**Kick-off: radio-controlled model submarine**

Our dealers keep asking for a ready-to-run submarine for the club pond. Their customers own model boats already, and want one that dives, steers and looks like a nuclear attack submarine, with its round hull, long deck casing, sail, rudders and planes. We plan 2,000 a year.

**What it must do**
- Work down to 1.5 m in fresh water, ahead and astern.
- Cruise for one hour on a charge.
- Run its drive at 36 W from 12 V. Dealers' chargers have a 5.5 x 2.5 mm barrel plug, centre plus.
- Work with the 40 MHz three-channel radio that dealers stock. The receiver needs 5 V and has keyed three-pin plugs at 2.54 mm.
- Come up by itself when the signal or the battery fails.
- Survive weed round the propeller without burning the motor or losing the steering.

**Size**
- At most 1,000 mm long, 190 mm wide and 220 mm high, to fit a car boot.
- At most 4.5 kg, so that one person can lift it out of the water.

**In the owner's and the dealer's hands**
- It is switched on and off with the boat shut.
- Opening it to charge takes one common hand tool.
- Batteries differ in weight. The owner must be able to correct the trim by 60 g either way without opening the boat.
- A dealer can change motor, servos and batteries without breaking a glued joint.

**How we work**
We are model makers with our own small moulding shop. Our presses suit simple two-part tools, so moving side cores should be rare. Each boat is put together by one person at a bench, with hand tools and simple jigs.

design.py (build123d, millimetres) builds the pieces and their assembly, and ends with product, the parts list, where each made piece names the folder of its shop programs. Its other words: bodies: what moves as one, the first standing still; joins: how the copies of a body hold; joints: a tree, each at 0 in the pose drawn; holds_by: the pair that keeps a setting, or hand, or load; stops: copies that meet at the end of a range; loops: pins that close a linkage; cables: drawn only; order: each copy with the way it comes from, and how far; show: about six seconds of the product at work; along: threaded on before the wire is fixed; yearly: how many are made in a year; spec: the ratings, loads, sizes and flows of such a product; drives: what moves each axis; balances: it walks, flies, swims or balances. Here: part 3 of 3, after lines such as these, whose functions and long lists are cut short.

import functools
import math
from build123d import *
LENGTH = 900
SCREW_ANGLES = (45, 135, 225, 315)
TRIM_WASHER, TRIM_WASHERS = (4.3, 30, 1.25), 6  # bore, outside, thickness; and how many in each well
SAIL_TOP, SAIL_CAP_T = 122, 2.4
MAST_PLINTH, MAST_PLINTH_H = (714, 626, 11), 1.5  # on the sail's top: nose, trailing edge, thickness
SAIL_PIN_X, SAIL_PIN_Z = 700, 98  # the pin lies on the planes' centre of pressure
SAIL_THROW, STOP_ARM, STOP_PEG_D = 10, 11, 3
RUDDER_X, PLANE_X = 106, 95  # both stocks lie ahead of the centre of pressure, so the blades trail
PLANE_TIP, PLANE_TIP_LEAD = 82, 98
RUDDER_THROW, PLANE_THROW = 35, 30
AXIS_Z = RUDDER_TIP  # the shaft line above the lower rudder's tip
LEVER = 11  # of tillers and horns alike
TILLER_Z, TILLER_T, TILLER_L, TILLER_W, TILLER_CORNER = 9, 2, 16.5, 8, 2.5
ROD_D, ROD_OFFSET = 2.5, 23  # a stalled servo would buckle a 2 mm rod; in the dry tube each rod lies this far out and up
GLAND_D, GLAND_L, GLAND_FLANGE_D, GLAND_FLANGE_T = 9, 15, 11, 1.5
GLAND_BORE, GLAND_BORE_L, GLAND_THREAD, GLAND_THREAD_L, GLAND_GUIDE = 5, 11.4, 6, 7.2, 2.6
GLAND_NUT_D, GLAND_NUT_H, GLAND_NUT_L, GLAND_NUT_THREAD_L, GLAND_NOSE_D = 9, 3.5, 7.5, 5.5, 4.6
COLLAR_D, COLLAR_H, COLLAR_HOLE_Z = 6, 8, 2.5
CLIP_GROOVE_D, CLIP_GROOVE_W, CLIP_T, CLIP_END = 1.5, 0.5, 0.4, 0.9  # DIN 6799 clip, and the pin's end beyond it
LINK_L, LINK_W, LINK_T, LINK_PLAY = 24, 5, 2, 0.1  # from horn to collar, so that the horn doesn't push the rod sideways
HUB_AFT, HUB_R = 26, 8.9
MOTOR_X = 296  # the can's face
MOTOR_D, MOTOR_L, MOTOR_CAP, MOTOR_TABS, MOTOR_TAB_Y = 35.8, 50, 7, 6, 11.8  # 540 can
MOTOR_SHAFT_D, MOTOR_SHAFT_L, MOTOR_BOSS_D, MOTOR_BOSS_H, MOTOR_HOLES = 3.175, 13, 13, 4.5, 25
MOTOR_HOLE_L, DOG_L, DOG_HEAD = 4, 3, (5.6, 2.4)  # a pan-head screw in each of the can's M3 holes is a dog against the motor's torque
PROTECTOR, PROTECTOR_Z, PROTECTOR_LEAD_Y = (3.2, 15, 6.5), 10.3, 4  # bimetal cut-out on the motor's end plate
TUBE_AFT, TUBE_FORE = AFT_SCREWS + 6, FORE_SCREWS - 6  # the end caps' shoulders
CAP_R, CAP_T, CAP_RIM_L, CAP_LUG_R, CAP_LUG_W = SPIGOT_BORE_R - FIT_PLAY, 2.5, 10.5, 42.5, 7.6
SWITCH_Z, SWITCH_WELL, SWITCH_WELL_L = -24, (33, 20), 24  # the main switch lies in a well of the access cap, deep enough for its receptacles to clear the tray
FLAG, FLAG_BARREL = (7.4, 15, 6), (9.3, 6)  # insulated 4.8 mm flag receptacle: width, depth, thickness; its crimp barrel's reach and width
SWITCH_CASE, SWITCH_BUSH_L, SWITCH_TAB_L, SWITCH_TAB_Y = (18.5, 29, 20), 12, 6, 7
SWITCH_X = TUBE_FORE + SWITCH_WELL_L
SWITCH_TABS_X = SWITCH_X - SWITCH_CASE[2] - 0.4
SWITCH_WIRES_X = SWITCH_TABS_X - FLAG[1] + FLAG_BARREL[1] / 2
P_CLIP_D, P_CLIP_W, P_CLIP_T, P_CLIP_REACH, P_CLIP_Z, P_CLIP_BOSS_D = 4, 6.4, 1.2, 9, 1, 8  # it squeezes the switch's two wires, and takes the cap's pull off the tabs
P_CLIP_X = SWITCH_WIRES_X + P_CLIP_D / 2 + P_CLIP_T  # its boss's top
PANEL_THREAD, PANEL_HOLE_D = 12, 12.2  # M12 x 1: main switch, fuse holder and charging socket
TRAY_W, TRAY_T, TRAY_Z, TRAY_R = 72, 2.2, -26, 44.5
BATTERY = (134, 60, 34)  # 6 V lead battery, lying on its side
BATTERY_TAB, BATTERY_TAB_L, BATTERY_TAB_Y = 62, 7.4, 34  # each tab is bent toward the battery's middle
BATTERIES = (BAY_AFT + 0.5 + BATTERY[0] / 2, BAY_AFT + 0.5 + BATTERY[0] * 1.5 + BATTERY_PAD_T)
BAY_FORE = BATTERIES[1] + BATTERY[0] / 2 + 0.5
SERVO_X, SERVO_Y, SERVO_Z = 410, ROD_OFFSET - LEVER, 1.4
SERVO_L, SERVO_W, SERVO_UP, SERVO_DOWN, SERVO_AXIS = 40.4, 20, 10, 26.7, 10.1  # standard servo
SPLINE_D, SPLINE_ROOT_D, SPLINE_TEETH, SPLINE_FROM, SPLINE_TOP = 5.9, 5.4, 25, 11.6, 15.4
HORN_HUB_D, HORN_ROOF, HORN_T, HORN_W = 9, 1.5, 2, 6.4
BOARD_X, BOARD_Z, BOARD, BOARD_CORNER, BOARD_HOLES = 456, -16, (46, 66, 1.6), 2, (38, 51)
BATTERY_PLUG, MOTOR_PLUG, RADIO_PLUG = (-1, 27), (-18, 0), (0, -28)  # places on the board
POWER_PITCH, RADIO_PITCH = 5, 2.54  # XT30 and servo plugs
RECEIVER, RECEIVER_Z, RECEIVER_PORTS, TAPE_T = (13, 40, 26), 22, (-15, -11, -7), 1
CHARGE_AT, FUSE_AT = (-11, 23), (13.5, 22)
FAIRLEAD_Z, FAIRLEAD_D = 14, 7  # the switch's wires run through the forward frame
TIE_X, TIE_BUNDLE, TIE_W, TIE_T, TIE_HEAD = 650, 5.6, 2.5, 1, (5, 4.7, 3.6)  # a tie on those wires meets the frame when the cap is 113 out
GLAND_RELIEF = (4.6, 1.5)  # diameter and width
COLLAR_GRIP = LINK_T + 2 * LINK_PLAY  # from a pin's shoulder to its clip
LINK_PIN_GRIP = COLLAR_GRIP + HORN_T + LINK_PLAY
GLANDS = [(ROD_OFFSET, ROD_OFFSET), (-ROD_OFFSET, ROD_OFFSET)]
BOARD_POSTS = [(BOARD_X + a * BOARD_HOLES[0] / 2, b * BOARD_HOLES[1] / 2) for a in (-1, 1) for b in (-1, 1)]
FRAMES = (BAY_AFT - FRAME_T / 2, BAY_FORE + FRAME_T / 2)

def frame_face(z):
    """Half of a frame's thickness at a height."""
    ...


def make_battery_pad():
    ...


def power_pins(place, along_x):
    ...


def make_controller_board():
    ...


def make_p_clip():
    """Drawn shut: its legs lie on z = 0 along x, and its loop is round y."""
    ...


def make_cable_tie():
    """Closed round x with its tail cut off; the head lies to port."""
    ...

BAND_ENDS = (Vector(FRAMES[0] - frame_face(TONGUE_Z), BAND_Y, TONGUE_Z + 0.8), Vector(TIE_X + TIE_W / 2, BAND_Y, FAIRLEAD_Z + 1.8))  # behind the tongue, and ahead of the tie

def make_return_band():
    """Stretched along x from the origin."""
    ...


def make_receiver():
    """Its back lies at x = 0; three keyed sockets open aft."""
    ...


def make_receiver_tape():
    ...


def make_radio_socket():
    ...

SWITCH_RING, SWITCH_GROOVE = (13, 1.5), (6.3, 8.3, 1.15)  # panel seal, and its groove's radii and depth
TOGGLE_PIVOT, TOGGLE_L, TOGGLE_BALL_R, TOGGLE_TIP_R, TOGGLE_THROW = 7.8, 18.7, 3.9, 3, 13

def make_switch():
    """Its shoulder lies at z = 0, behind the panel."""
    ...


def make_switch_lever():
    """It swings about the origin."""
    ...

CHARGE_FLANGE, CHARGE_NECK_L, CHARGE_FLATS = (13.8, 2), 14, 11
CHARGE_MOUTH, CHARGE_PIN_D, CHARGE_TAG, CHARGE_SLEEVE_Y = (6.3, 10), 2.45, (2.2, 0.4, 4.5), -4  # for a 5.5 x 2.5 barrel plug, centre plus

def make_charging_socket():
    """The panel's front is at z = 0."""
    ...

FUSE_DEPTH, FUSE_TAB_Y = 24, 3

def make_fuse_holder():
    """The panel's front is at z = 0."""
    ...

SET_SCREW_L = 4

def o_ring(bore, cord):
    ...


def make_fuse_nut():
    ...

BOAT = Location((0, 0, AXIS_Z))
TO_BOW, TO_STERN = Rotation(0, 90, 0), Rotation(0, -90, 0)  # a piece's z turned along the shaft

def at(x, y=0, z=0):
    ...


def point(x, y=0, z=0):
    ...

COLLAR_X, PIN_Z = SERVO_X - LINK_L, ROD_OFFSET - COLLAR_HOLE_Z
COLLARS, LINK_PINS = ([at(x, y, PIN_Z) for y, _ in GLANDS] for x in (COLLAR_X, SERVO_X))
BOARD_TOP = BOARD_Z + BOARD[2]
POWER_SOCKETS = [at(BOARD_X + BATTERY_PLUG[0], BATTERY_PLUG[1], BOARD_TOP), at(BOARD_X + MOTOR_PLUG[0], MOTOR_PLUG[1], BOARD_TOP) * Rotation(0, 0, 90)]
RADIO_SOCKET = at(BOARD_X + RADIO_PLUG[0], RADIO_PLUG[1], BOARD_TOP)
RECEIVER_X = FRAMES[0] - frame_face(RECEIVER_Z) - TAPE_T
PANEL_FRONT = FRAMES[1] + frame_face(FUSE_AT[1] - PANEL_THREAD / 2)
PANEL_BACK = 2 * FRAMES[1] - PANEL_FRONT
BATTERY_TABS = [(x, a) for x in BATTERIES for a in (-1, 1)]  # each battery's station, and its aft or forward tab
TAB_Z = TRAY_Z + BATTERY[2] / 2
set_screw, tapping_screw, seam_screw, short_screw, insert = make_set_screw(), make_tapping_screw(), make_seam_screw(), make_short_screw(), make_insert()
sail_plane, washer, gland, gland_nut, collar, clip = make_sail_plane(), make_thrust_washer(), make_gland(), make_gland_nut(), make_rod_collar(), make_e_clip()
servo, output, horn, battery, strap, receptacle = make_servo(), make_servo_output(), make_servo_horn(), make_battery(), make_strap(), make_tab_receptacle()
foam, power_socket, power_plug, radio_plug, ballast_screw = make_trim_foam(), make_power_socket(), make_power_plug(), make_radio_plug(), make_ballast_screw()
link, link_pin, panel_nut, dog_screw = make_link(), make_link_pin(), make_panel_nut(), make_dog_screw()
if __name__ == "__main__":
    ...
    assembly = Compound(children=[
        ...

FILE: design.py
        *[place * Location((0, 0, -grip - (CLIP_GROOVE_W + CLIP_T) / 2)) * clip for places, grip in ((COLLARS, COLLAR_GRIP), (LINK_PINS, LINK_PIN_GRIP)) for place in places],  # E-clip
        *[place * Location((0, 0, COLLAR_HOLE_Z + ROD_D / 2 + SET_SCREW_L)) * set_screw for place in COLLARS],  # Set screw
        at(BOARD_X, 0, BOARD_Z) * make_controller_board(),  # Speed controller board-1
        *[at(x, y, BOARD_TOP) * tapping_screw for x, y in BOARD_POSTS],  # Tapping screw
        *[place * power_socket for place in POWER_SOCKETS],  # Power socket
        *[place * Location((0, 0, 10.5)) * power_plug for place in POWER_SOCKETS],  # Power plug
        RADIO_SOCKET * make_radio_socket(),  # Radio socket-1
        at(RECEIVER_X, 0, RECEIVER_Z) * make_receiver(),  # Receiver-1
        at(RECEIVER_X, 0, RECEIVER_Z) * make_receiver_tape(),  # Receiver tape-1
        *[BOAT * Location(Plane((RECEIVER_X - RECEIVER[0] + 7, y, RECEIVER_Z), x_dir=(0, 0, 1), z_dir=(-1, 0, 0))) * radio_plug for y in RECEIVER_PORTS],  # Radio plug
        RADIO_SOCKET * Location((0, 0, 1.5)) * radio_plug,  # Radio plug-4
        *[at(x, 0, TRAY_Z) * battery for x in BATTERIES],  # Battery
        *[at(x, 0, TRAY_Z) * strap for x in BATTERIES],  # Battery strap
        at(BATTERIES[0] + BATTERY[0] / 2, 0, TAB_Z - 1) * Location(Plane.YZ) * make_battery_pad(),  # Battery pad-1
        *[BOAT * Location(Plane((x + a * (BATTERY_TAB - 1), BATTERY_TAB_Y, TAB_Z), x_dir=(0, 0, 1), z_dir=(0, -a, 0))) * receptacle for x, a in BATTERY_TABS],  # Tab receptacle
        *[BOAT * Location(Plane((SWITCH_TABS_X, side * SWITCH_TAB_Y, SWITCH_Z), x_dir=(0, 0, 1), z_dir=(0, -1, 0))) * receptacle for side in (1, -1)],  # Tab receptacle
        at(P_CLIP_X, P_CLIP_REACH, P_CLIP_Z) * TO_STERN * insert,  # Insert-13
        BOAT * Location(Plane((P_CLIP_X, 0, P_CLIP_Z), x_dir=(0, 1, 0), z_dir=(-1, 0, 0))) * make_p_clip(),  # P-clip-1
        at(P_CLIP_X - 2 * P_CLIP_T, P_CLIP_REACH, P_CLIP_Z) * TO_STERN * short_screw,  # Clip screw-1
        at(TIE_X, 0, FAIRLEAD_Z) * make_cable_tie(),  # Cable tie-1
        BOAT * Location(Plane(BAND_ENDS[0], x_dir=BAND_ENDS[1] - BAND_ENDS[0], y_dir=(0, 1, 0))) * make_return_band(),  # Return band-1
        at(SWITCH_X, 0, SWITCH_Z) * TO_BOW * make_switch(),  # Main switch-1
        at(SWITCH_X + TOGGLE_PIVOT, 0, SWITCH_Z) * Rotation(0, 0, -TOGGLE_THROW) * TO_BOW * make_switch_lever(),  # Switch lever-1
        at(SWITCH_X - SWITCH_GROOVE[2] / 2, 0, SWITCH_Z) * TO_BOW * o_ring(*SWITCH_RING),  # Switch O-ring-1
        at(SWITCH_X + CAP_T, 0, SWITCH_Z) * TO_BOW * panel_nut,  # Panel nut-1
        at(PANEL_FRONT, *CHARGE_AT) * TO_BOW * make_charging_socket(),  # Charging socket-1
        at(PANEL_BACK, *CHARGE_AT) * TO_STERN * panel_nut,  # Panel nut-2
        at(PANEL_FRONT, *FUSE_AT) * TO_BOW * make_fuse_holder(),  # Fuse holder-1
        at(PANEL_BACK, *FUSE_AT) * TO_STERN * make_fuse_nut(),  # Fuse nut-1
    ])


# The product

GREY, RED, STAINLESS = "#66717f paint", "#b3302b paint", "stainless steel 304"
X, Y, Z = [1, 0, 0], [0, 1, 0], [0, 0, 1]
AFT, STARBOARD, DOWN = [-1, 0, 0], [0, -1, 0], [0, 0, -1]


def made(folder, material, finish, **more):
    return {"folder": folder, "material": material, "finish": finish, **more}


def bought(name, material, finish, grams=None, **more):
    return {"bought": name, "material": material, "finish": finish, **({"grams": grams} if grams else {}), **more}


def thread(male, d, pitch, start, end):
    return {"male": male, "d": d, "pitch": pitch, "from": start, "to": end}


def copies(name, first, last):
    return [f"{name}-{k}" for k in range(first, last + 1)]


def put(names, way=None, travel=30, **more):
    return {"put": [names] if isinstance(names, str) else names, **({"from": way, "travel": travel} if way else {}), **more}


def group(name, *steps):
    return {"group": name, "steps": list(steps)}


def outward(angle):
    return [0, math.cos(math.radians(angle)), math.sin(math.radians(angle))]


def wire(d, finish, *way):
    return {"d": d, "finish": finish, "through": [["hull", point(*place), list(heading)] for place, heading in way]}


def lead(*way):
    """Signal, plus and minus side by side; each point also has its step from core to core."""
    return [wire(RADIO_D, finish, *[([p + k * s for p, s in zip(place, step)], heading) for place, heading, step in way])
            for k, finish in ((-1, "orange plastic"), (0, "red plastic"), (1, "brown plastic"))]


def switch_wire(side):
    """From one of the switch's receptacles, through the P-clip and the forward frame, to the tie."""
    y = side * POWER_D / 2
    return [((SWITCH_WIRES_X, side * SWITCH_TAB_Y, SWITCH_Z + FLAG_BARREL[0]), Z), ((SWITCH_WIRES_X, side * P_CLIP_D / 4, P_CLIP_Z), Z),
            ((SWITCH_WIRES_X, side * P_CLIP_D / 4, P_CLIP_Z + P_CLIP_W / 2), Z), ((BAY_FORE - 1, y, FAIRLEAD_Z), AFT), ((TIE_X - TIE_W, y, FAIRLEAD_Z), AFT)]


MOTOR_NAME = "brushed DC motor 540, closed can, 12 V, 8500 rpm, 3 A running, 12 A stalled, with suppression capacitors inside"
SERVO_NAME = "hobby servo standard 40 g, 0.4 N m, 250:1 spur gears, feedback potentiometer"
SWITCH_NAME = "sealed toggle main switch M12, on-off, IP68, 15 A at 12 V DC, 4.8 mm tabs"
POWER_D, CHARGE_D, RADIO_D = 2.6, 2.2, 1.2  # silicone wire of 1.5 and 0.75 mm2, and one core of a three-wire lead
LEVEL_RUN, UPRIGHT_RUN, AT_PORT = (0, 0, -RADIO_D), (RADIO_D, 0, 0), (0, 0, -RADIO_PITCH)
PLUG_TOP = BOARD_TOP + 17.5
FLAG_ENDS = [(x + a * (BATTERY_TAB - 1 - FLAG[1] + FLAG_BARREL[1] / 2), BATTERY_TAB_Y, TAB_Z + FLAG_BARREL[0]) for x, a in BATTERY_TABS]
(PLUS_X, PLUG_Y), (MINUS_X, _) = power_pins((BOARD_X + BATTERY_PLUG[0], BATTERY_PLUG[1]), True)

FUSE_TABS_X, CHARGE_TAGS_X = PANEL_FRONT - FUSE_DEPTH - 6, PANEL_FRONT - CHARGE_NECK_L - CHARGE_TAG[2]
FUSE_OUT = (FUSE_TABS_X, FUSE_AT[0] - FUSE_TAB_Y, FUSE_AT[1])
PROTECTOR_X = MOTOR_X + MOTOR_L + PROTECTOR[0]
PORTS_X, LEAD_X, LEAD_Z = RECEIVER_X - RECEIVER[0] - 7, SERVO_X + SERVO_AXIS, SERVO_Z - SERVO_DOWN + 4
HORN_Z, LINK_Z = SERVO_Z + SPLINE_TOP + HORN_ROOF - HORN_T / 2, PIN_Z - LINK_PLAY - LINK_T / 2

product = {
    "name": "RC model submarine",
    "yearly": 2000,
    "pieces": {
        "Lower hull": made("lower_hull", "ABS", RED),
        "Upper hull": made("upper_hull", "ABS", GREY),
        "Lower tail": made("lower_tail", "ABS", RED),
        "Upper tail": made("upper_tail", "ABS", GREY),
        "Lower bow": made("lower_bow", "ABS", RED),
        "Upper bow": made("upper_bow", "ABS", GREY),
        "Casing": made("casing", "ABS", GREY),
        "Port sail": made("port_sail", "ABS", GREY),
        "Starboard sail": made("starboard_sail", "ABS", GREY),
        "Sail cap": made("sail_cap", "ABS", GREY),
        "Sail plane": made("sail_plane", "ABS", GREY),
        "Rudder": made("rudder", "ABS", GREY),
        "Stern plane": made("stern_plane", "ABS", RED),
        "Shroud": made("shroud", "ABS", GREY),
        "Impeller": made("impeller", "PA6-GF30", "black plastic"),
        "Rear bulkhead": made("rear_bulkhead", "ABS", "grey plastic"),
        "Access cap": made("access_cap", "ABS", "grey plastic"),
        "Motor tube": made("motor_tube", "ABS", "grey plastic"),
        "Motor stop": made("motor_stop", "ABS", "grey plastic"),
        "Ring spacer": made("ring_spacer", "aluminium 6061-T6", "aluminium"),
        "Dry tube": made("dry_tube", "PC", "clear"),
        "Tray": made("tray", "ABS", "white plastic"),
        "Servo horn": made("servo_horn", "acetal (POM)", "white plastic"),
        "Link": made("link", "acetal (POM)", "white plastic"),
        "Trim foam": made("trim_foam", "foam", "#e6a9c4 plastic"),
        "Battery pad": made("battery_pad", "foam", "black plastic"),
        "Ballast bar": made("ballast_bar", "mild steel S235", "zinc steel"),
        "Stock": made("stock", "stainless steel 420", "stainless steel"),
        "Stock bush": made("stock_bush", "brass C360", "brass"),
        "Yoke": made("yoke", "brass CC754S", "brass"),
        "Pushrod": made("pushrod", "stainless spring steel 301", "stainless steel"),
        "Gland": made("gland", "brass C360", "brass", threads=[thread(False, GLAND_THREAD, 1, [0, 0, GLAND_FLANGE_T], [0, 0, GLAND_FLANGE_T - GLAND_THREAD_L])]),
        "Gland nut": made("gland_nut", "brass C360", "brass", threads=[thread(True, GLAND_THREAD, 1, [0, 0, -GLAND_RELIEF[1]], [0, 0, -GLAND_NUT_THREAD_L])]),
        "Rod collar": made("rod_collar", "brass C360", "brass"),
        "Link pin": made("link_pin", "brass C360", "brass"),
        "Propeller shaft": made("propeller_shaft", "stainless steel 316", "stainless steel"),
        "Coupling": made("coupling", "brass C360", "brass"),
        "Tail bush": made("tail_bush", "brass C360", "brass"),
        "Test nipple": made("test_nipple", "brass C360", "brass"),
        "Speed controller board": made("controller_board", "FR4", "green plastic"),
        "Motor": bought(MOTOR_NAME, "steel", "zinc steel", 156, threads=[thread(False, 3, 0.5, [0, y, 0], [0, y, -MOTOR_HOLE_L]) for y in (MOTOR_HOLES / 2, -MOTOR_HOLES / 2)]),
        "Motor shaft": bought(MOTOR_NAME, "steel", "steel", 4),
        "Motor protector": bought("current-heated bimetal motor protector, 12 V DC, 15 A contacts, opens within 10 s at 10 A, and at 3 A from 75 C, resets itself", "PBT-GF30 V0", "white plastic", 1),
        "Servo": bought(SERVO_NAME, "pa6, glass-filled", "black plastic", 38.8),
        "Servo output": bought(SERVO_NAME, "brass", "brass", 1.2, threads=[thread(False, 3, 0.5, [0, 0, SPLINE_TOP], [0, 0, SPLINE_TOP - 6])]),
        "Battery": bought("sealed lead battery 6 V 3.2 Ah, 134 x 34 x 60, 4.8 mm tabs", "ABS", "dark grey plastic", 700),
        "Battery strap": bought("hook-and-loop strap 20 x 250", "fabric", "black fabric", 4),
        "Tab receptacle": bought("insulated flag receptacle 4.8 x 0.8 for 1.5 mm2 wire, 15 deep, 15 A", "brass", "blue plastic", 1),
        "Receiver": bought("radio receiver 40 MHz PCM, 3 channels, 5 V, with fail-safe", "ABS", "black plastic", 16),
        "Receiver tape": bought("double-sided foam tape, 1 mm", "foam", "white plastic", 0.2),
        "Radio plug": bought("keyed servo plug, 3 pins at 2.54, 3 A", "PA6", "black plastic", 0.5),
        "Radio socket": bought("keyed servo socket for boards, 3 pins at 2.54, 3 A", "PA6", "black plastic", 0.5),
        "Power socket": bought("XT30UPB board socket, 2 poles, 15 A", "PA6", "yellow plastic", 1),
        "Power plug": bought("XT30U plug, 2 poles, 15 A", "PA6", "yellow plastic", 1),
        "Main switch": bought(SWITCH_NAME, "pa6", "black plastic", 20, threads=[thread(True, PANEL_THREAD, 1, [0, 0, 0], [0, 0, SWITCH_BUSH_L])]),
        "Switch lever": bought(SWITCH_NAME, "stainless steel 304", "stainless steel", 4.5),
        "Switch O-ring": bought("ORING 13x1.5", "rubber NBR", "black rubber"),
        "Charging socket": bought("two-pole charging socket for a 5.5 x 2.5 barrel plug, M12, 24 V 5 A", "pa6, glass-filled", "black plastic", 2.6, threads=[thread(True, PANEL_THREAD, 1, [0, 0, 0], [0, 0, -CHARGE_NECK_L])]),
        "Panel nut": bought("thin panel nut M12x1, hexagon 14, 2 thick, brass", "brass", "nickel", 1.1, threads=[thread(False, PANEL_THREAD, 1, [0, 0, 0], [0, 0, 2])]),
        "Fuse holder": bought("panel fuse holder 5 x 20, 16 A, with 10 A slow fuse", "PBT-GF30 V0", "black plastic", 6, threads=[thread(True, PANEL_THREAD, 1, [0, 0, 0], [0, 0, -9])]),
        "Fuse nut": bought("panel nut M12x1", "PA6", "black plastic", 0.2, threads=[thread(False, PANEL_THREAD, 1, [0, 0, 0], [0, 0, 2.5])]),
        "Trim washer": bought("stainless penny washer M4, 4.3 x 30 x 1.25", STAINLESS, "stainless steel", 6.8),
        "Trim screw": bought("ISO7380 M4x20", STAINLESS, "stainless steel"),
        "Trim insert": bought("INSERT M4x6", "brass", "brass"),
        "P-clip": bought("nylon P-clip 4 mm, 6.4 wide, M3, black", "pa6", "black plastic", 0.3),
        "Clip screw": bought("ISO7380 M3x6", STAINLESS, "stainless steel"),
        "Cable tie": bought("cable tie 2.5 x 100, nylon, 80 N", "pa66", "natural white nylon", 0.1, flexible=True),
        "Return band": bought("silicone rubber band 1 x 1, 135 long when flat", "silicone", "black rubber", 0.3),
        "Dog screw": bought("ISO7045 M3x3", STAINLESS, "stainless steel"),
        "Nose bush": bought("flanged sintered bush 5 x 9 x 8, flange 13 x 2", "sintered bronze SINT-A50, oil-soaked", "bronze, brass-coloured", 3.23),
        "Astern washer": bought("ISO7089 M5", STAINLESS, "stainless steel"),
        "Shaft seal": bought("rotary shaft lip seal 5 x 10 x 3, NBR", "rubber NBR", "black rubber", 0.3),
        "Thrust washer": bought("ptfe washer M5, 5.3 x 10 x 1", "ptfe", "white plastic", 0.12),
        "Nipple cap": bought("silicone blind cap, 4.5 mm bore", "silicone", "black rubber", 0.4),
        "Cap O-ring": bought("ORING 86x3", "rubber NBR", "black rubber"),
        "Motor O-ring": bought("ORING 35x3", "rubber NBR", "black rubber"),
        "Rod O-ring": bought("ORING 2.5x1.5", "rubber NBR", "black rubber"),
        "Friction ring": bought("ORING 3x1.5", "rubber EPDM", "black rubber"),
        "Sail pin": bought("hardened stainless dowel pin 3 x 50, to ISO 8734", "stainless steel 420", "stainless steel", 2.7),
        "Seam screw": bought("ISO7380 M3x10", STAINLESS, "stainless steel"),
        "Bulkhead screw": bought("ISO7380 M3x10", STAINLESS, "stainless steel"),
        "Casing screw": bought("ISO7380 M3x6", STAINLESS, "stainless steel"),
        "Horn screw": bought("ISO7380 M3x6", STAINLESS, "stainless steel"),
        "Tapping screw": bought("TAPPING 2.9x9.5", STAINLESS, "stainless steel"),
        "Ballast screw": bought("ISO10642 M3x12", STAINLESS, "stainless steel"),
        "Set screw": bought("ISO4026 M3x4", STAINLESS, "stainless steel"),
        "Insert": bought("INSERT M3x4", "brass", "brass"),
        "Impeller insert": bought("INSERT M4x6", "brass", "brass"),
        "Lock nut": bought("ISO4035 M4", "brass", "brass"),
        "E-clip": bought("DIN6799 1.5", "stainless spring steel 301", "stainless steel"),
    },
    "bodies": {
        "hull": ["Lower hull-1"],
        "propeller": ["Motor shaft-1", "Coupling-1", "Set screw-5", "Set screw-6", "Propeller shaft-1", "Impeller-1", "Impeller insert-1", "Lock nut-1", "Thrust washer-1", "Astern washer-1"],
        "rudder": ["Yoke-1", "Stock-1", "Stock-2", "Rudder-1", "Rudder-2", "Set screw-1", "Set screw-2"],
        "stern planes": ["Yoke-2", "Stock-3", "Stock-4", "Stern plane-1", "Stern plane-2", "Set screw-3", "Set screw-4"],
        "rudder rod": ["Pushrod-1", "Rod collar-1", "E-clip-1", "Set screw-7"],
        "plane rod": ["Pushrod-2", "Rod collar-2", "E-clip-2", "Set screw-8"],
        "rudder horn": ["Servo output-1", "Servo horn-1", "Horn screw-1", "Link pin-1", "E-clip-3"],
        "plane horn": ["Servo output-2", "Servo horn-2", "Horn screw-2", "Link pin-2", "E-clip-4"],
        "rudder link": ["Link-1"],
        "plane link": ["Link-2"],
        "sail planes": ["Sail pin-1", "Sail plane-1", "Sail plane-2"],
        "toggle": ["Switch lever-1"],
    },
    # "glue" is solvent cement between ABS pieces, epoxy on metal, trim foam and the protector, and the adhesive faces of tape and pad.
    # Set screws, dog screws and the lock nut go in with threadlocker. The O-rings of caps, rods, motor and switch go in with silicone grease.
    # The coupling is set 0.5 from the motor's boss. The shaft's end play is set last, from astern, with a screwdriver holding the shaft by its slot:
    #   the impeller is screwed on until the shaft has no float, backed off by five blades (0.5), and jammed by the lock nut. A dial gauge on the shaft's end then reads 0.3 to 0.5.
    "joins": [
        *[[f"Upper {name}-1", f"Lower {name}-1", "glue"] for name in ("hull", "tail", "bow")],
        ["Trim foam-1", "Upper tail-1", "glue"], ["Trim foam-2", "Upper bow-1", "glue"],
        ["Port sail-1", "Starboard sail-1", "glue"],
        *[[half, other, "glue"] for half in ("Port sail-1", "Starboard sail-1") for other in ("Casing-1", "Sail cap-1")],
        *[[plane, "Sail pin-1", "glue"] for plane in copies("Sail plane", 1, 2)],
        *[[blade, stock, "overmould"] for blade, stock in zip(copies("Rudder", 1, 2) + copies("Stern plane", 1, 2), copies("Stock", 1, 4))],
        ["Stock bush-1", "Upper tail-1", "glue"],
        *[[bush, "Lower tail-1", "glue"] for bush in copies("Stock bush", 2, 4)],
        *[[bush, "Upper tail-1", "glue"] for bush in copies("Stock bush", 3, 4)],
        ["Shroud-1", "Upper tail-1", "glue"], ["Shroud-1", "Lower tail-1", "glue"], ["Tail bush-1", "Shroud-1", "glue"],
        ["Impeller-1", "Impeller insert-1", "overmould"],
        # The other inserts are knurled too, and are melted into their holes with a hot tip
        *[[insert, "Rear bulkhead-1", "press"] for insert in copies("Insert", 1, 4) + copies("Insert", 11, 12)],
        *[[insert, "Access cap-1", "press"] for insert in copies("Insert", 5, 8) + ["Insert-13"]],
        ["Trim insert-1", "Lower tail-1", "press"], ["Trim insert-2", "Lower bow-1", "press"],
        *[[insert, "Upper hull-1", "press"] for insert in copies("Insert", 9, 10)],
        *[[name, "Rear bulkhead-1", "glue"] for name in ("Motor tube-1", "Gland-1", "Gland-2")],
        ["Shaft seal-1", "Motor tube-1", "press"], ["Nose bush-1", "Motor tube-1", "press"], ["Motor protector-1", "Motor-1", "glue"],
        ["Test nipple-1", "Access cap-1", "glue"], ["Nipple cap-1", "Test nipple-1", "press"],  # the cap is stretched over the barb, and pulls off by hand
        ["Receiver tape-1", "Tray-1", "glue"], ["Receiver-1", "Receiver tape-1", "glue"],
        ["Battery pad-1", "Battery-1", "glue"],  # it lifts out with the aft battery, which frees the forward one
        # The band is 135 long when free, 171 as fitted and 284 with the cap drawn; it lies round the frame's tongue, and the tie is closed round its other end
        ["Return band-1", "Tray-1", "tie"], ["Cable tie-1", "Return band-1", "tie"],
        *[[socket, "Speed controller board-1", "solder"] for socket in ("Power socket-1", "Power socket-2", "Radio socket-1")],
        # Plugs and receptacles hold by their sprung contacts, and part by hand
        *[[f"Power plug-{k}", f"Power socket-{k}", "press"] for k in (1, 2)],
        *[[plug, "Receiver-1", "press"] for plug in copies("Radio plug", 1, 3)], ["Radio plug-4", "Radio socket-1", "press"],
        *[[f"Tab receptacle-{k + 1}", f"Battery-{k // 2 + 1}", "press"] for k in range(4)],
        *[[receptacle, "Main switch-1", "press"] for receptacle in copies("Tab receptacle", 5, 6)],
        *[[f"Battery strap-{k}", held, "tie"] for k in (1, 2) for held in (f"Battery-{k}", "Tray-1")],  # drawn tight and closed by hook and loop
    ],
    "joints": [
        {"name": "propeller", "type": "hinge", "on": "hull", "moves": "propeller", "at": point(HUB_AFT), "axis": X},
        {"name": "rudder", "type": "hinge", "on": "hull", "moves": "rudder", "at": point(RUDDER_X), "axis": Z, "range": [-RUDDER_THROW, RUDDER_THROW]},
        {"name": "stern planes", "type": "hinge", "on": "hull", "moves": "stern planes", "at": point(PLANE_X), "axis": Y, "range": [-PLANE_THROW, PLANE_THROW]},
        *[{"name": name, "type": "slide", "on": "hull", "moves": name, "at": point(TUBE_AFT, *place), "axis": X} for name, place in zip(("rudder rod", "plane rod"), GLANDS)],
        *[{"name": name, "type": "hinge", "on": "hull", "moves": name, "at": point(SERVO_X, y, HORN_Z), "axis": Z} for name, y in (("rudder horn", SERVO_Y), ("plane horn", -SERVO_Y))],
        *[{"name": f"{name} link", "type": "hinge", "on": f"{name} horn", "moves": f"{name} link", "at": point(SERVO_X, y, LINK_Z), "axis": Z} for name, y in (("rudder", ROD_OFFSET), ("plane", -ROD_OFFSET))],
        {"name": "sail planes", "type": "hinge", "on": "hull", "moves": "sail planes", "at": point(SAIL_PIN_X, 0, SAIL_PIN_Z), "axis": Y, "range": [-SAIL_THROW, SAIL_THROW],
         "holds_by": ["Friction ring-1", "Sail pin-1"]},  # set by hand; the second ring holds as much as the first
        {"name": "main switch", "type": "hinge", "on": "hull", "moves": "toggle", "at": point(SWITCH_X + TOGGLE_PIVOT, 0, SWITCH_Z), "axis": Z, "range": [0, 2 * TOGGLE_THROW],
         "holds_by": ["Main switch-1", "Switch lever-1"]},
    ],
    "stops": [{"joint": "sail planes", "at": end, "between": ["Sail plane-1", "Port sail-1"]} for end in (-SAIL_THROW, SAIL_THROW)],
    "loops": [
        {"type": "slot", "between": ["rudder", "rudder rod"], "at": point(RUDDER_X, LEVER, TILLER_Z + TILLER_T / 2), "axis": Z, "along": Y},
        {"between": ["rudder link", "rudder rod"], "at": point(COLLAR_X, ROD_OFFSET, LINK_Z), "axis": Z},
        {"type": "slot", "between": ["stern planes", "plane rod"], "at": point(PLANE_X, -TILLER_Z - TILLER_T / 2, LEVER), "axis": Y, "along": Z},
        {"between": ["plane link", "plane rod"], "at": point(COLLAR_X, -ROD_OFFSET, LINK_Z), "axis": Z},
    ],
    "drives": [  # speeds are those without load
        {"joint": "propeller", "by": ["Motor-1", "Motor shaft-1"], "rated": 0.03, "peak": 0.13, "speed": 8500 * 6, "brake": False},
        # Each servo turns its horn, and works its surfaces through link, rod and tiller, at 1:1 about neutral; the transmitter's end points limit the throw
        {"joint": "rudder", "by": ["Servo-1", "Servo output-1"], "rated": 0.13, "peak": 0.4, "speed": 300, "brake": False},
        {"joint": "stern planes", "by": ["Servo-2", "Servo output-2"], "rated": 0.13, "peak": 0.4, "speed": 300, "brake": False},
    ],
    "balances": True,  # it floats upright on its ballast; ashore it needs a cradle
    # Rails. 12 V, 3 A running and 12 A stalled: two 6 V batteries in series, 10 A slow fuse against shorts, main switch, XT30 plug, speed controller; 1.5 mm2 wire.
    #   5 V, 2 A: the controller's step-down converter, through its three-wire lead to the receiver, and on to both servos (1 A each, stalled).
    # Motor: the controller's two half bridges, second XT30 plug, two 1.5 mm2 wires. The protector in one of them cuts a fouled or jammed motor within 10 s;
    #   the fuse bears 15 A for an hour, so radio and servos stay on. The motor has no brake and no encoder.
    # Servos: receiver channels 1 and 2, a three-wire lead each; their potentiometers are inside. Throttle: channel 3.
    # Stop: the main switch, worked through the port under the bow, cuts both rails. The controller stops the motor when the pulses fail or the pack falls to 10.5 V; the boat then floats up.
    # Charging, 1 A: the socket lies behind the fuse and ahead of the switch. It is reached only with the access cap off, so the batteries never gas into a shut tube.
    #   With the test nipple open the cap is drawn until the tie on its wires meets the forward frame; the band draws the wires back as the cap goes in.
    # Wires are soldered and sleeved at the tabs of motor, protector, socket and fuse holder, and the antenna's free end is taped to the forward frame; sleeves and tape are not drawn
    "cables": [
        wire(POWER_D, "black rubber", (FLAG_ENDS[0], Z), ((FLAG_ENDS[0][0] - 12, BATTERY_TAB_Y - 1, PLUG_TOP + 10), AFT), ((MINUS_X + 10, PLUG_Y + 3, PLUG_TOP + 10), (-1, -0.35, 0)), ((MINUS_X, PLUG_Y, PLUG_TOP), DOWN)),
        wire(POWER_D, "red rubber", (FLAG_ENDS[1], Z), ((sum(BATTERIES) / 2, BATTERY_TAB_Y, 18), X), (FLAG_ENDS[2], DOWN)),
        wire(POWER_D, "red rubber", (FLAG_ENDS[3], Z), ((FUSE_TABS_X - 2, BATTERY_TAB_Y, 11), AFT), ((FUSE_TABS_X - 12, 25, 16.5), (0, -0.85, 0.55)), ((FUSE_TABS_X, FUSE_AT[0] + FUSE_TAB_Y, FUSE_AT[1]), X)),
        wire(POWER_D, "red rubber", *switch_wire(1), ((TIE_X - 14, 12, 15), Y), ((TIE_X - TIE_W, 23, 17), X), ((FUSE_TABS_X - 20, *FUSE_OUT[1:]), X), (FUSE_OUT, X)),
        wire(POWER_D, "red rubber", *switch_wire(-1), *[((TIE_X - 32 - 34 * k, side * 30, FAIRLEAD_Z), AFT) for k, side in enumerate((-1, 1, -1, 1))], ((FRAMES[0], PLUG_Y + 2, 18), AFT),
             ((PLUS_X + 15, PLUG_Y, 19), AFT), ((PLUS_X, PLUG_Y, PLUG_TOP), DOWN)),
        wire(CHARGE_D, "red rubber", ((CHARGE_TAGS_X, *CHARGE_AT), AFT), ((FUSE_TABS_X, *CHARGE_AT), AFT), ((FUSE_TABS_X - 11, 0, FUSE_AT[1] + 3), Y), (FUSE_OUT, X)),
        wire(CHARGE_D, "black rubber", ((CHARGE_TAGS_X, CHARGE_AT[0] + CHARGE_SLEEVE_Y, CHARGE_AT[1]), AFT), ((FUSE_TABS_X - 15, -15, 28), AFT), ((TIE_X + 10, 24, 29), AFT), ((BATTERIES[0], 24, 25), AFT),
             ((FRAMES[0], PLUG_Y - 1, 22), (-1, 0, -0.15)), ((MINUS_X + 11, PLUG_Y - 3, PLUG_TOP + 13), (-1, 0, -0.5)), ((MINUS_X, PLUG_Y, PLUG_TOP), DOWN)),
        *[wire(POWER_D, finish, ((BOARD_X + MOTOR_PLUG[0], side * POWER_PITCH / 2, PLUG_TOP), Z), ((SERVO_X + 14, side * POWER_PITCH / 2, 19), AFT), ((SERVO_X - 24, side * 3, 19), AFT), (end, AFT))
          for side, finish, end in ((1, "yellow rubber", (PROTECTOR_X, PROTECTOR_LEAD_Y, PROTECTOR_Z)), (-1, "blue rubber", (MOTOR_X + MOTOR_L + MOTOR_TABS, -MOTOR_TAB_Y, 0)))],
        wire(POWER_D, "yellow rubber", ((PROTECTOR_X, -PROTECTOR_LEAD_Y, PROTECTOR_Z), X), ((PROTECTOR_X + 13, (MOTOR_TAB_Y - PROTECTOR_LEAD_Y) / 2, PROTECTOR_Z / 2), (0, 1, -0.65)),
             ((MOTOR_X + MOTOR_L + MOTOR_TABS, MOTOR_TAB_Y, 0), AFT)),
        *lead(((BOARD_X + RADIO_PLUG[0], RADIO_PLUG[1], BOARD_TOP + 15.5), Z, (RADIO_PITCH, 0, 0)), ((PORTS_X - 9, -21, 14), (-0.2, 0.5, 1), UPRIGHT_RUN), ((PORTS_X, RECEIVER_PORTS[0], RECEIVER_Z), X, AT_PORT)),
        *[core for y, port in ((-SERVO_Y, RECEIVER_PORTS[1]), (SERVO_Y, RECEIVER_PORTS[2])) for core in
          lead(((LEAD_X, y, LEAD_Z), X, LEVEL_RUN), ((LEAD_X + 5, y, LEAD_Z), X, LEVEL_RUN), ((LEAD_X + 10.5, y, LEAD_Z + 5.5), Z, UPRIGHT_RUN), ((LEAD_X + 10.5, y, SERVO_Z - 4), Z, UPRIGHT_RUN),
               ((PORTS_X - 14, (y + port) / 2, RECEIVER_Z - 10), (1, (port - y) / 20, 0.8), (0.8, 0, -1)), ((PORTS_X, port, RECEIVER_Z), X, AT_PORT))],
        wire(1, "white plastic", ((RECEIVER_X - 7, RECEIVER[1] / 2, RECEIVER_Z + 6), Y), ((FRAMES[0], 27, RECEIVER_Z + 6), X), ((BATTERIES[0], 0, 39), X), ((FRAMES[1] - frame_face(37), 0, 37), X)),  # antenna
    ],
    "order": [
        # Tail cone with its control surfaces
        put("Lower tail-1"), put("Trim insert-1", DOWN),
        put("Stock bush-2", DOWN), put(copies("Stock bush", 3, 4), Z),
        # Each blade is moulded over its stock, not slid on
        *[group(name, put(f"Stock-{k}"), put(blade, way)) for k, name, blade, way in
          ((1, "upper rudder", "Rudder-1", Z), (2, "lower rudder", "Rudder-2", DOWN), (3, "starboard plane", "Stern plane-1", STARBOARD), (4, "port plane", "Stern plane-2", Y))],
        put("@lower rudder", DOWN), put("Yoke-1", Z, 40), put("Set screw-2", STARBOARD),
        put("Yoke-2", Z, 40), put("@starboard plane", STARBOARD), put("@port plane", Y), put(copies("Set screw", 3, 4), DOWN),
        # Each Z-bend goes through its slot lengthwise, and is then swung forward
        put("Pushrod-1", turn={"at": point(RUDDER_X, LEVER), "axis": Z, "angle": 90}, path=[[0, 2.3, 0], [0, 0, 40]]),
        put("Pushrod-2", turn={"at": point(PLANE_X, 0, LEVER), "axis": Y, "angle": -90}, path=[[0, 0, 2.3], [0, -20, 0]]),
        group("tail top", put("Upper tail-1"), put("Trim foam-1", DOWN, 60), put("Stock bush-1", Z)),
        put("@tail top", Z, 70), put("@upper rudder", Z), put("Set screw-1", STARBOARD),
        put("Shroud-1", AFT), put("Tail bush-1", AFT, 45),
        # Rear bulkhead and drive
        group("bulkhead", put("Rear bulkhead-1"), *[put(f"Insert-{k + 1}", outward(angle), 10) for k, angle in enumerate(SCREW_ANGLES)],
              put("Insert-11", Z, 10), put("Insert-12", DOWN, 10), put("Motor tube-1", AFT), put("Nose bush-1", X, 110), put("Shaft seal-1", AFT, 10),
              put(copies("Gland", 1, 2), AFT), put(["Rod O-ring-1", "Rod O-ring-3"], AFT), put(["Rod O-ring-2", "Rod O-ring-4"], AFT),
              put(copies("Gland nut", 1, 2), AFT), put("Cap O-ring-1", X), put("Motor O-ring-1", X, 70), put("Ring spacer-1", X, 70), put("Motor O-ring-2", X, 40)),
        put("@bulkhead", X, 180), put("Bulkhead screw-1", Z, 15), put("Bulkhead screw-2", DOWN, 15),
        group("drive", put(["Motor-1", "Motor shaft-1"]), put("Motor protector-1", X, 10), put(copies("Dog screw", 1, 2), AFT), put("Coupling-1", AFT), put("Set screw-6", Y, 10),
              put("Propeller shaft-1", AFT), put("Set screw-5", Y, 10), put("Astern washer-1", AFT, 270)),
        put("@drive", X, 430), put("Motor stop-1", X, 90), put(copies("Tapping screw", 1, 2), X),
        # The impeller is moulded over its insert, and the two are screwed on as one
        put("Thrust washer-1", AFT), group("impeller", put("Impeller insert-1"), put("Impeller-1", X, 10)), put("@impeller", AFT), put("Lock nut-1", AFT),
        # Tray
        *[group(f"horn {k}", put(f"Servo horn-{k}"), put(f"Link-{k}", Z, 10), put(f"Link pin-{k}", Z, 10), put(f"E-clip-{k + 2}", AFT, 10), put(f"Rod collar-{k}", Z, 10), put(f"E-clip-{k}", AFT, 10))
          for k in (1, 2)],
        group("tray", put("Tray-1"), put("Ballast bar-1", DOWN), put(copies("Ballast screw", 1, 2), Z),
              put(["Servo-1", "Servo output-1"], Z, 40), put(["Servo-2", "Servo output-2"], Z, 40), put(copies("Tapping screw", 7, 14), Z),
              put("@horn 1", Z), put("@horn 2", Z), put(copies("Horn screw", 1, 2), Z),
              put("Charging socket-1", X), put("Panel nut-2", AFT), put("Fuse holder-1", X, 40), put("Fuse nut-1", AFT, 40)),
        put("@tray", X, 90), put(copies("Tapping screw", 3, 6), X), put(copies("Set screw", 7, 8), Z),
        group("controller", put("Speed controller board-1"), put(["Power socket-1", "Power socket-2", "Radio socket-1"], Z, 10)),
        put("@controller", Z, 70), put(copies("Tapping screw", 15, 18), Z),
        put("Receiver tape-1", AFT, 20), put("Receiver-1", AFT, 20),
        put("Battery-2", path=[[-40, 0, 0], [0, 0, 70]]), group("aft battery", put("Battery-1"), put("Battery pad-1", X, 10)), put("@aft battery", Z, 70),
        put(copies("Battery strap", 1, 2), in_place="wound"),
        put(["Tab receptacle-1", "Tab receptacle-3"], X, 8), put(["Tab receptacle-2", "Tab receptacle-4"], AFT, 8),
        put(["Power plug-1", "Power plug-2", "Radio plug-4"], Z), put(copies("Radio plug", 1, 3), AFT, 15),
        put("Return band-1", in_place="wound"), put("Cable tie-1", in_place="tied"),
        # Closing the boat
        put("Dry tube-1", X, 440),
        group("hull", put("Lower hull-1"), put("Upper hull-1", Z), put(copies("Insert", 9, 10), Z, 10)),
        put("@hull", X, 460),
        group("access cap", put("Access cap-1"), *[put(f"Insert-{k + 5}", outward(angle), 10) for k, angle in enumerate(SCREW_ANGLES)],
              put("Insert-13", AFT, 10), put("Test nipple-1", X), put("Nipple cap-1", X), put("Cap O-ring-2", AFT), put("Switch O-ring-1", AFT),
              put(["Main switch-1", "Switch lever-1"], path=[[-17, 0, 0], [0, 1.5, 0], [-40, 0, 0]]), put("Panel nut-1", path=[[10, 0, 0], [0, -2, 0], [25, 0, 0]]),
              put(copies("Tab receptacle", 5, 6), AFT, 10), put("P-clip-1", AFT, 10), put("Clip screw-1", AFT, 10)),
        put("@access cap", X, 40),
        group("bow", put("Upper bow-1"), put("Trim foam-2", DOWN, 60), put("Lower bow-1", DOWN), put("Trim insert-2", DOWN)),
        put("@bow", X, 60),
        *[put([f"Seam screw-{k + 1}", f"Seam screw-{k + 5}"], outward(angle), 15) for k, angle in enumerate(SCREW_ANGLES)],
        group("starboard half", put("Starboard sail-1"), put("Friction ring-2", Y, 10)),
        group("sail", put("Port sail-1"), put("Friction ring-1", STARBOARD, 10), put("@starboard half", STARBOARD), put("Sail pin-1", Y, 50),
              put("Sail plane-1", Y), put("Sail plane-2", STARBOARD), put("Sail cap-1", Z)),
        group("casing", put("Casing-1"), put("@sail", Z)),
        put("@casing", Z), put(copies("Casing screw", 1, 2), Z),
        # Trimmed in water: more washers in both wells sink the deck, and one moved from well to well levels the boat
        *[put([f"Trim washer-{k}", f"Trim washer-{k + TRIM_WASHERS}"], DOWN) for k in range(1, TRIM_WASHERS + 1)], put(copies("Trim screw", 1, 2), DOWN),
    ],
    "show": [
        {"move": {"propeller": 1080, "sail planes": 8}, "seconds": 1, "steady": True},
        {"move": {"propeller": 2160, "stern planes": -PLANE_THROW}, "seconds": 1, "steady": True},
        {"move": {"propeller": 3240, "stern planes": 0, "rudder": RUDDER_THROW}, "seconds": 1, "steady": True},
        {"move": {"propeller": 4680, "rudder": -RUDDER_THROW}, "seconds": 1.4, "steady": True},
        {"move": {"propeller": 5760, "rudder": 0, "stern planes": PLANE_THROW, "sail planes": -8}, "seconds": 1, "steady": True},
        {"move": {"propeller": 6480, "stern planes": 0, "sail planes": 0}, "seconds": 0.8, "steady": True},
    ],
    "spec": {
        "size": [LENGTH, 2 * PLANE_TIP, AXIS_Z + SAIL_TOP + SAIL_CAP_T + MAST_PLINTH_H],
        "grams": 3900,
        "volts": 12, "watts": 36, "depth_m": 1.5,
        "run_hours": 1,  # cruising; about 35 minutes at full power
        "rpm": 8500,  # running free; the impeller holds it to about 6500
        "loads": [{"joint": name, "newton_metres": 0.4} for name in ("rudder", "stern planes")],  # a stalled servo
    },
}
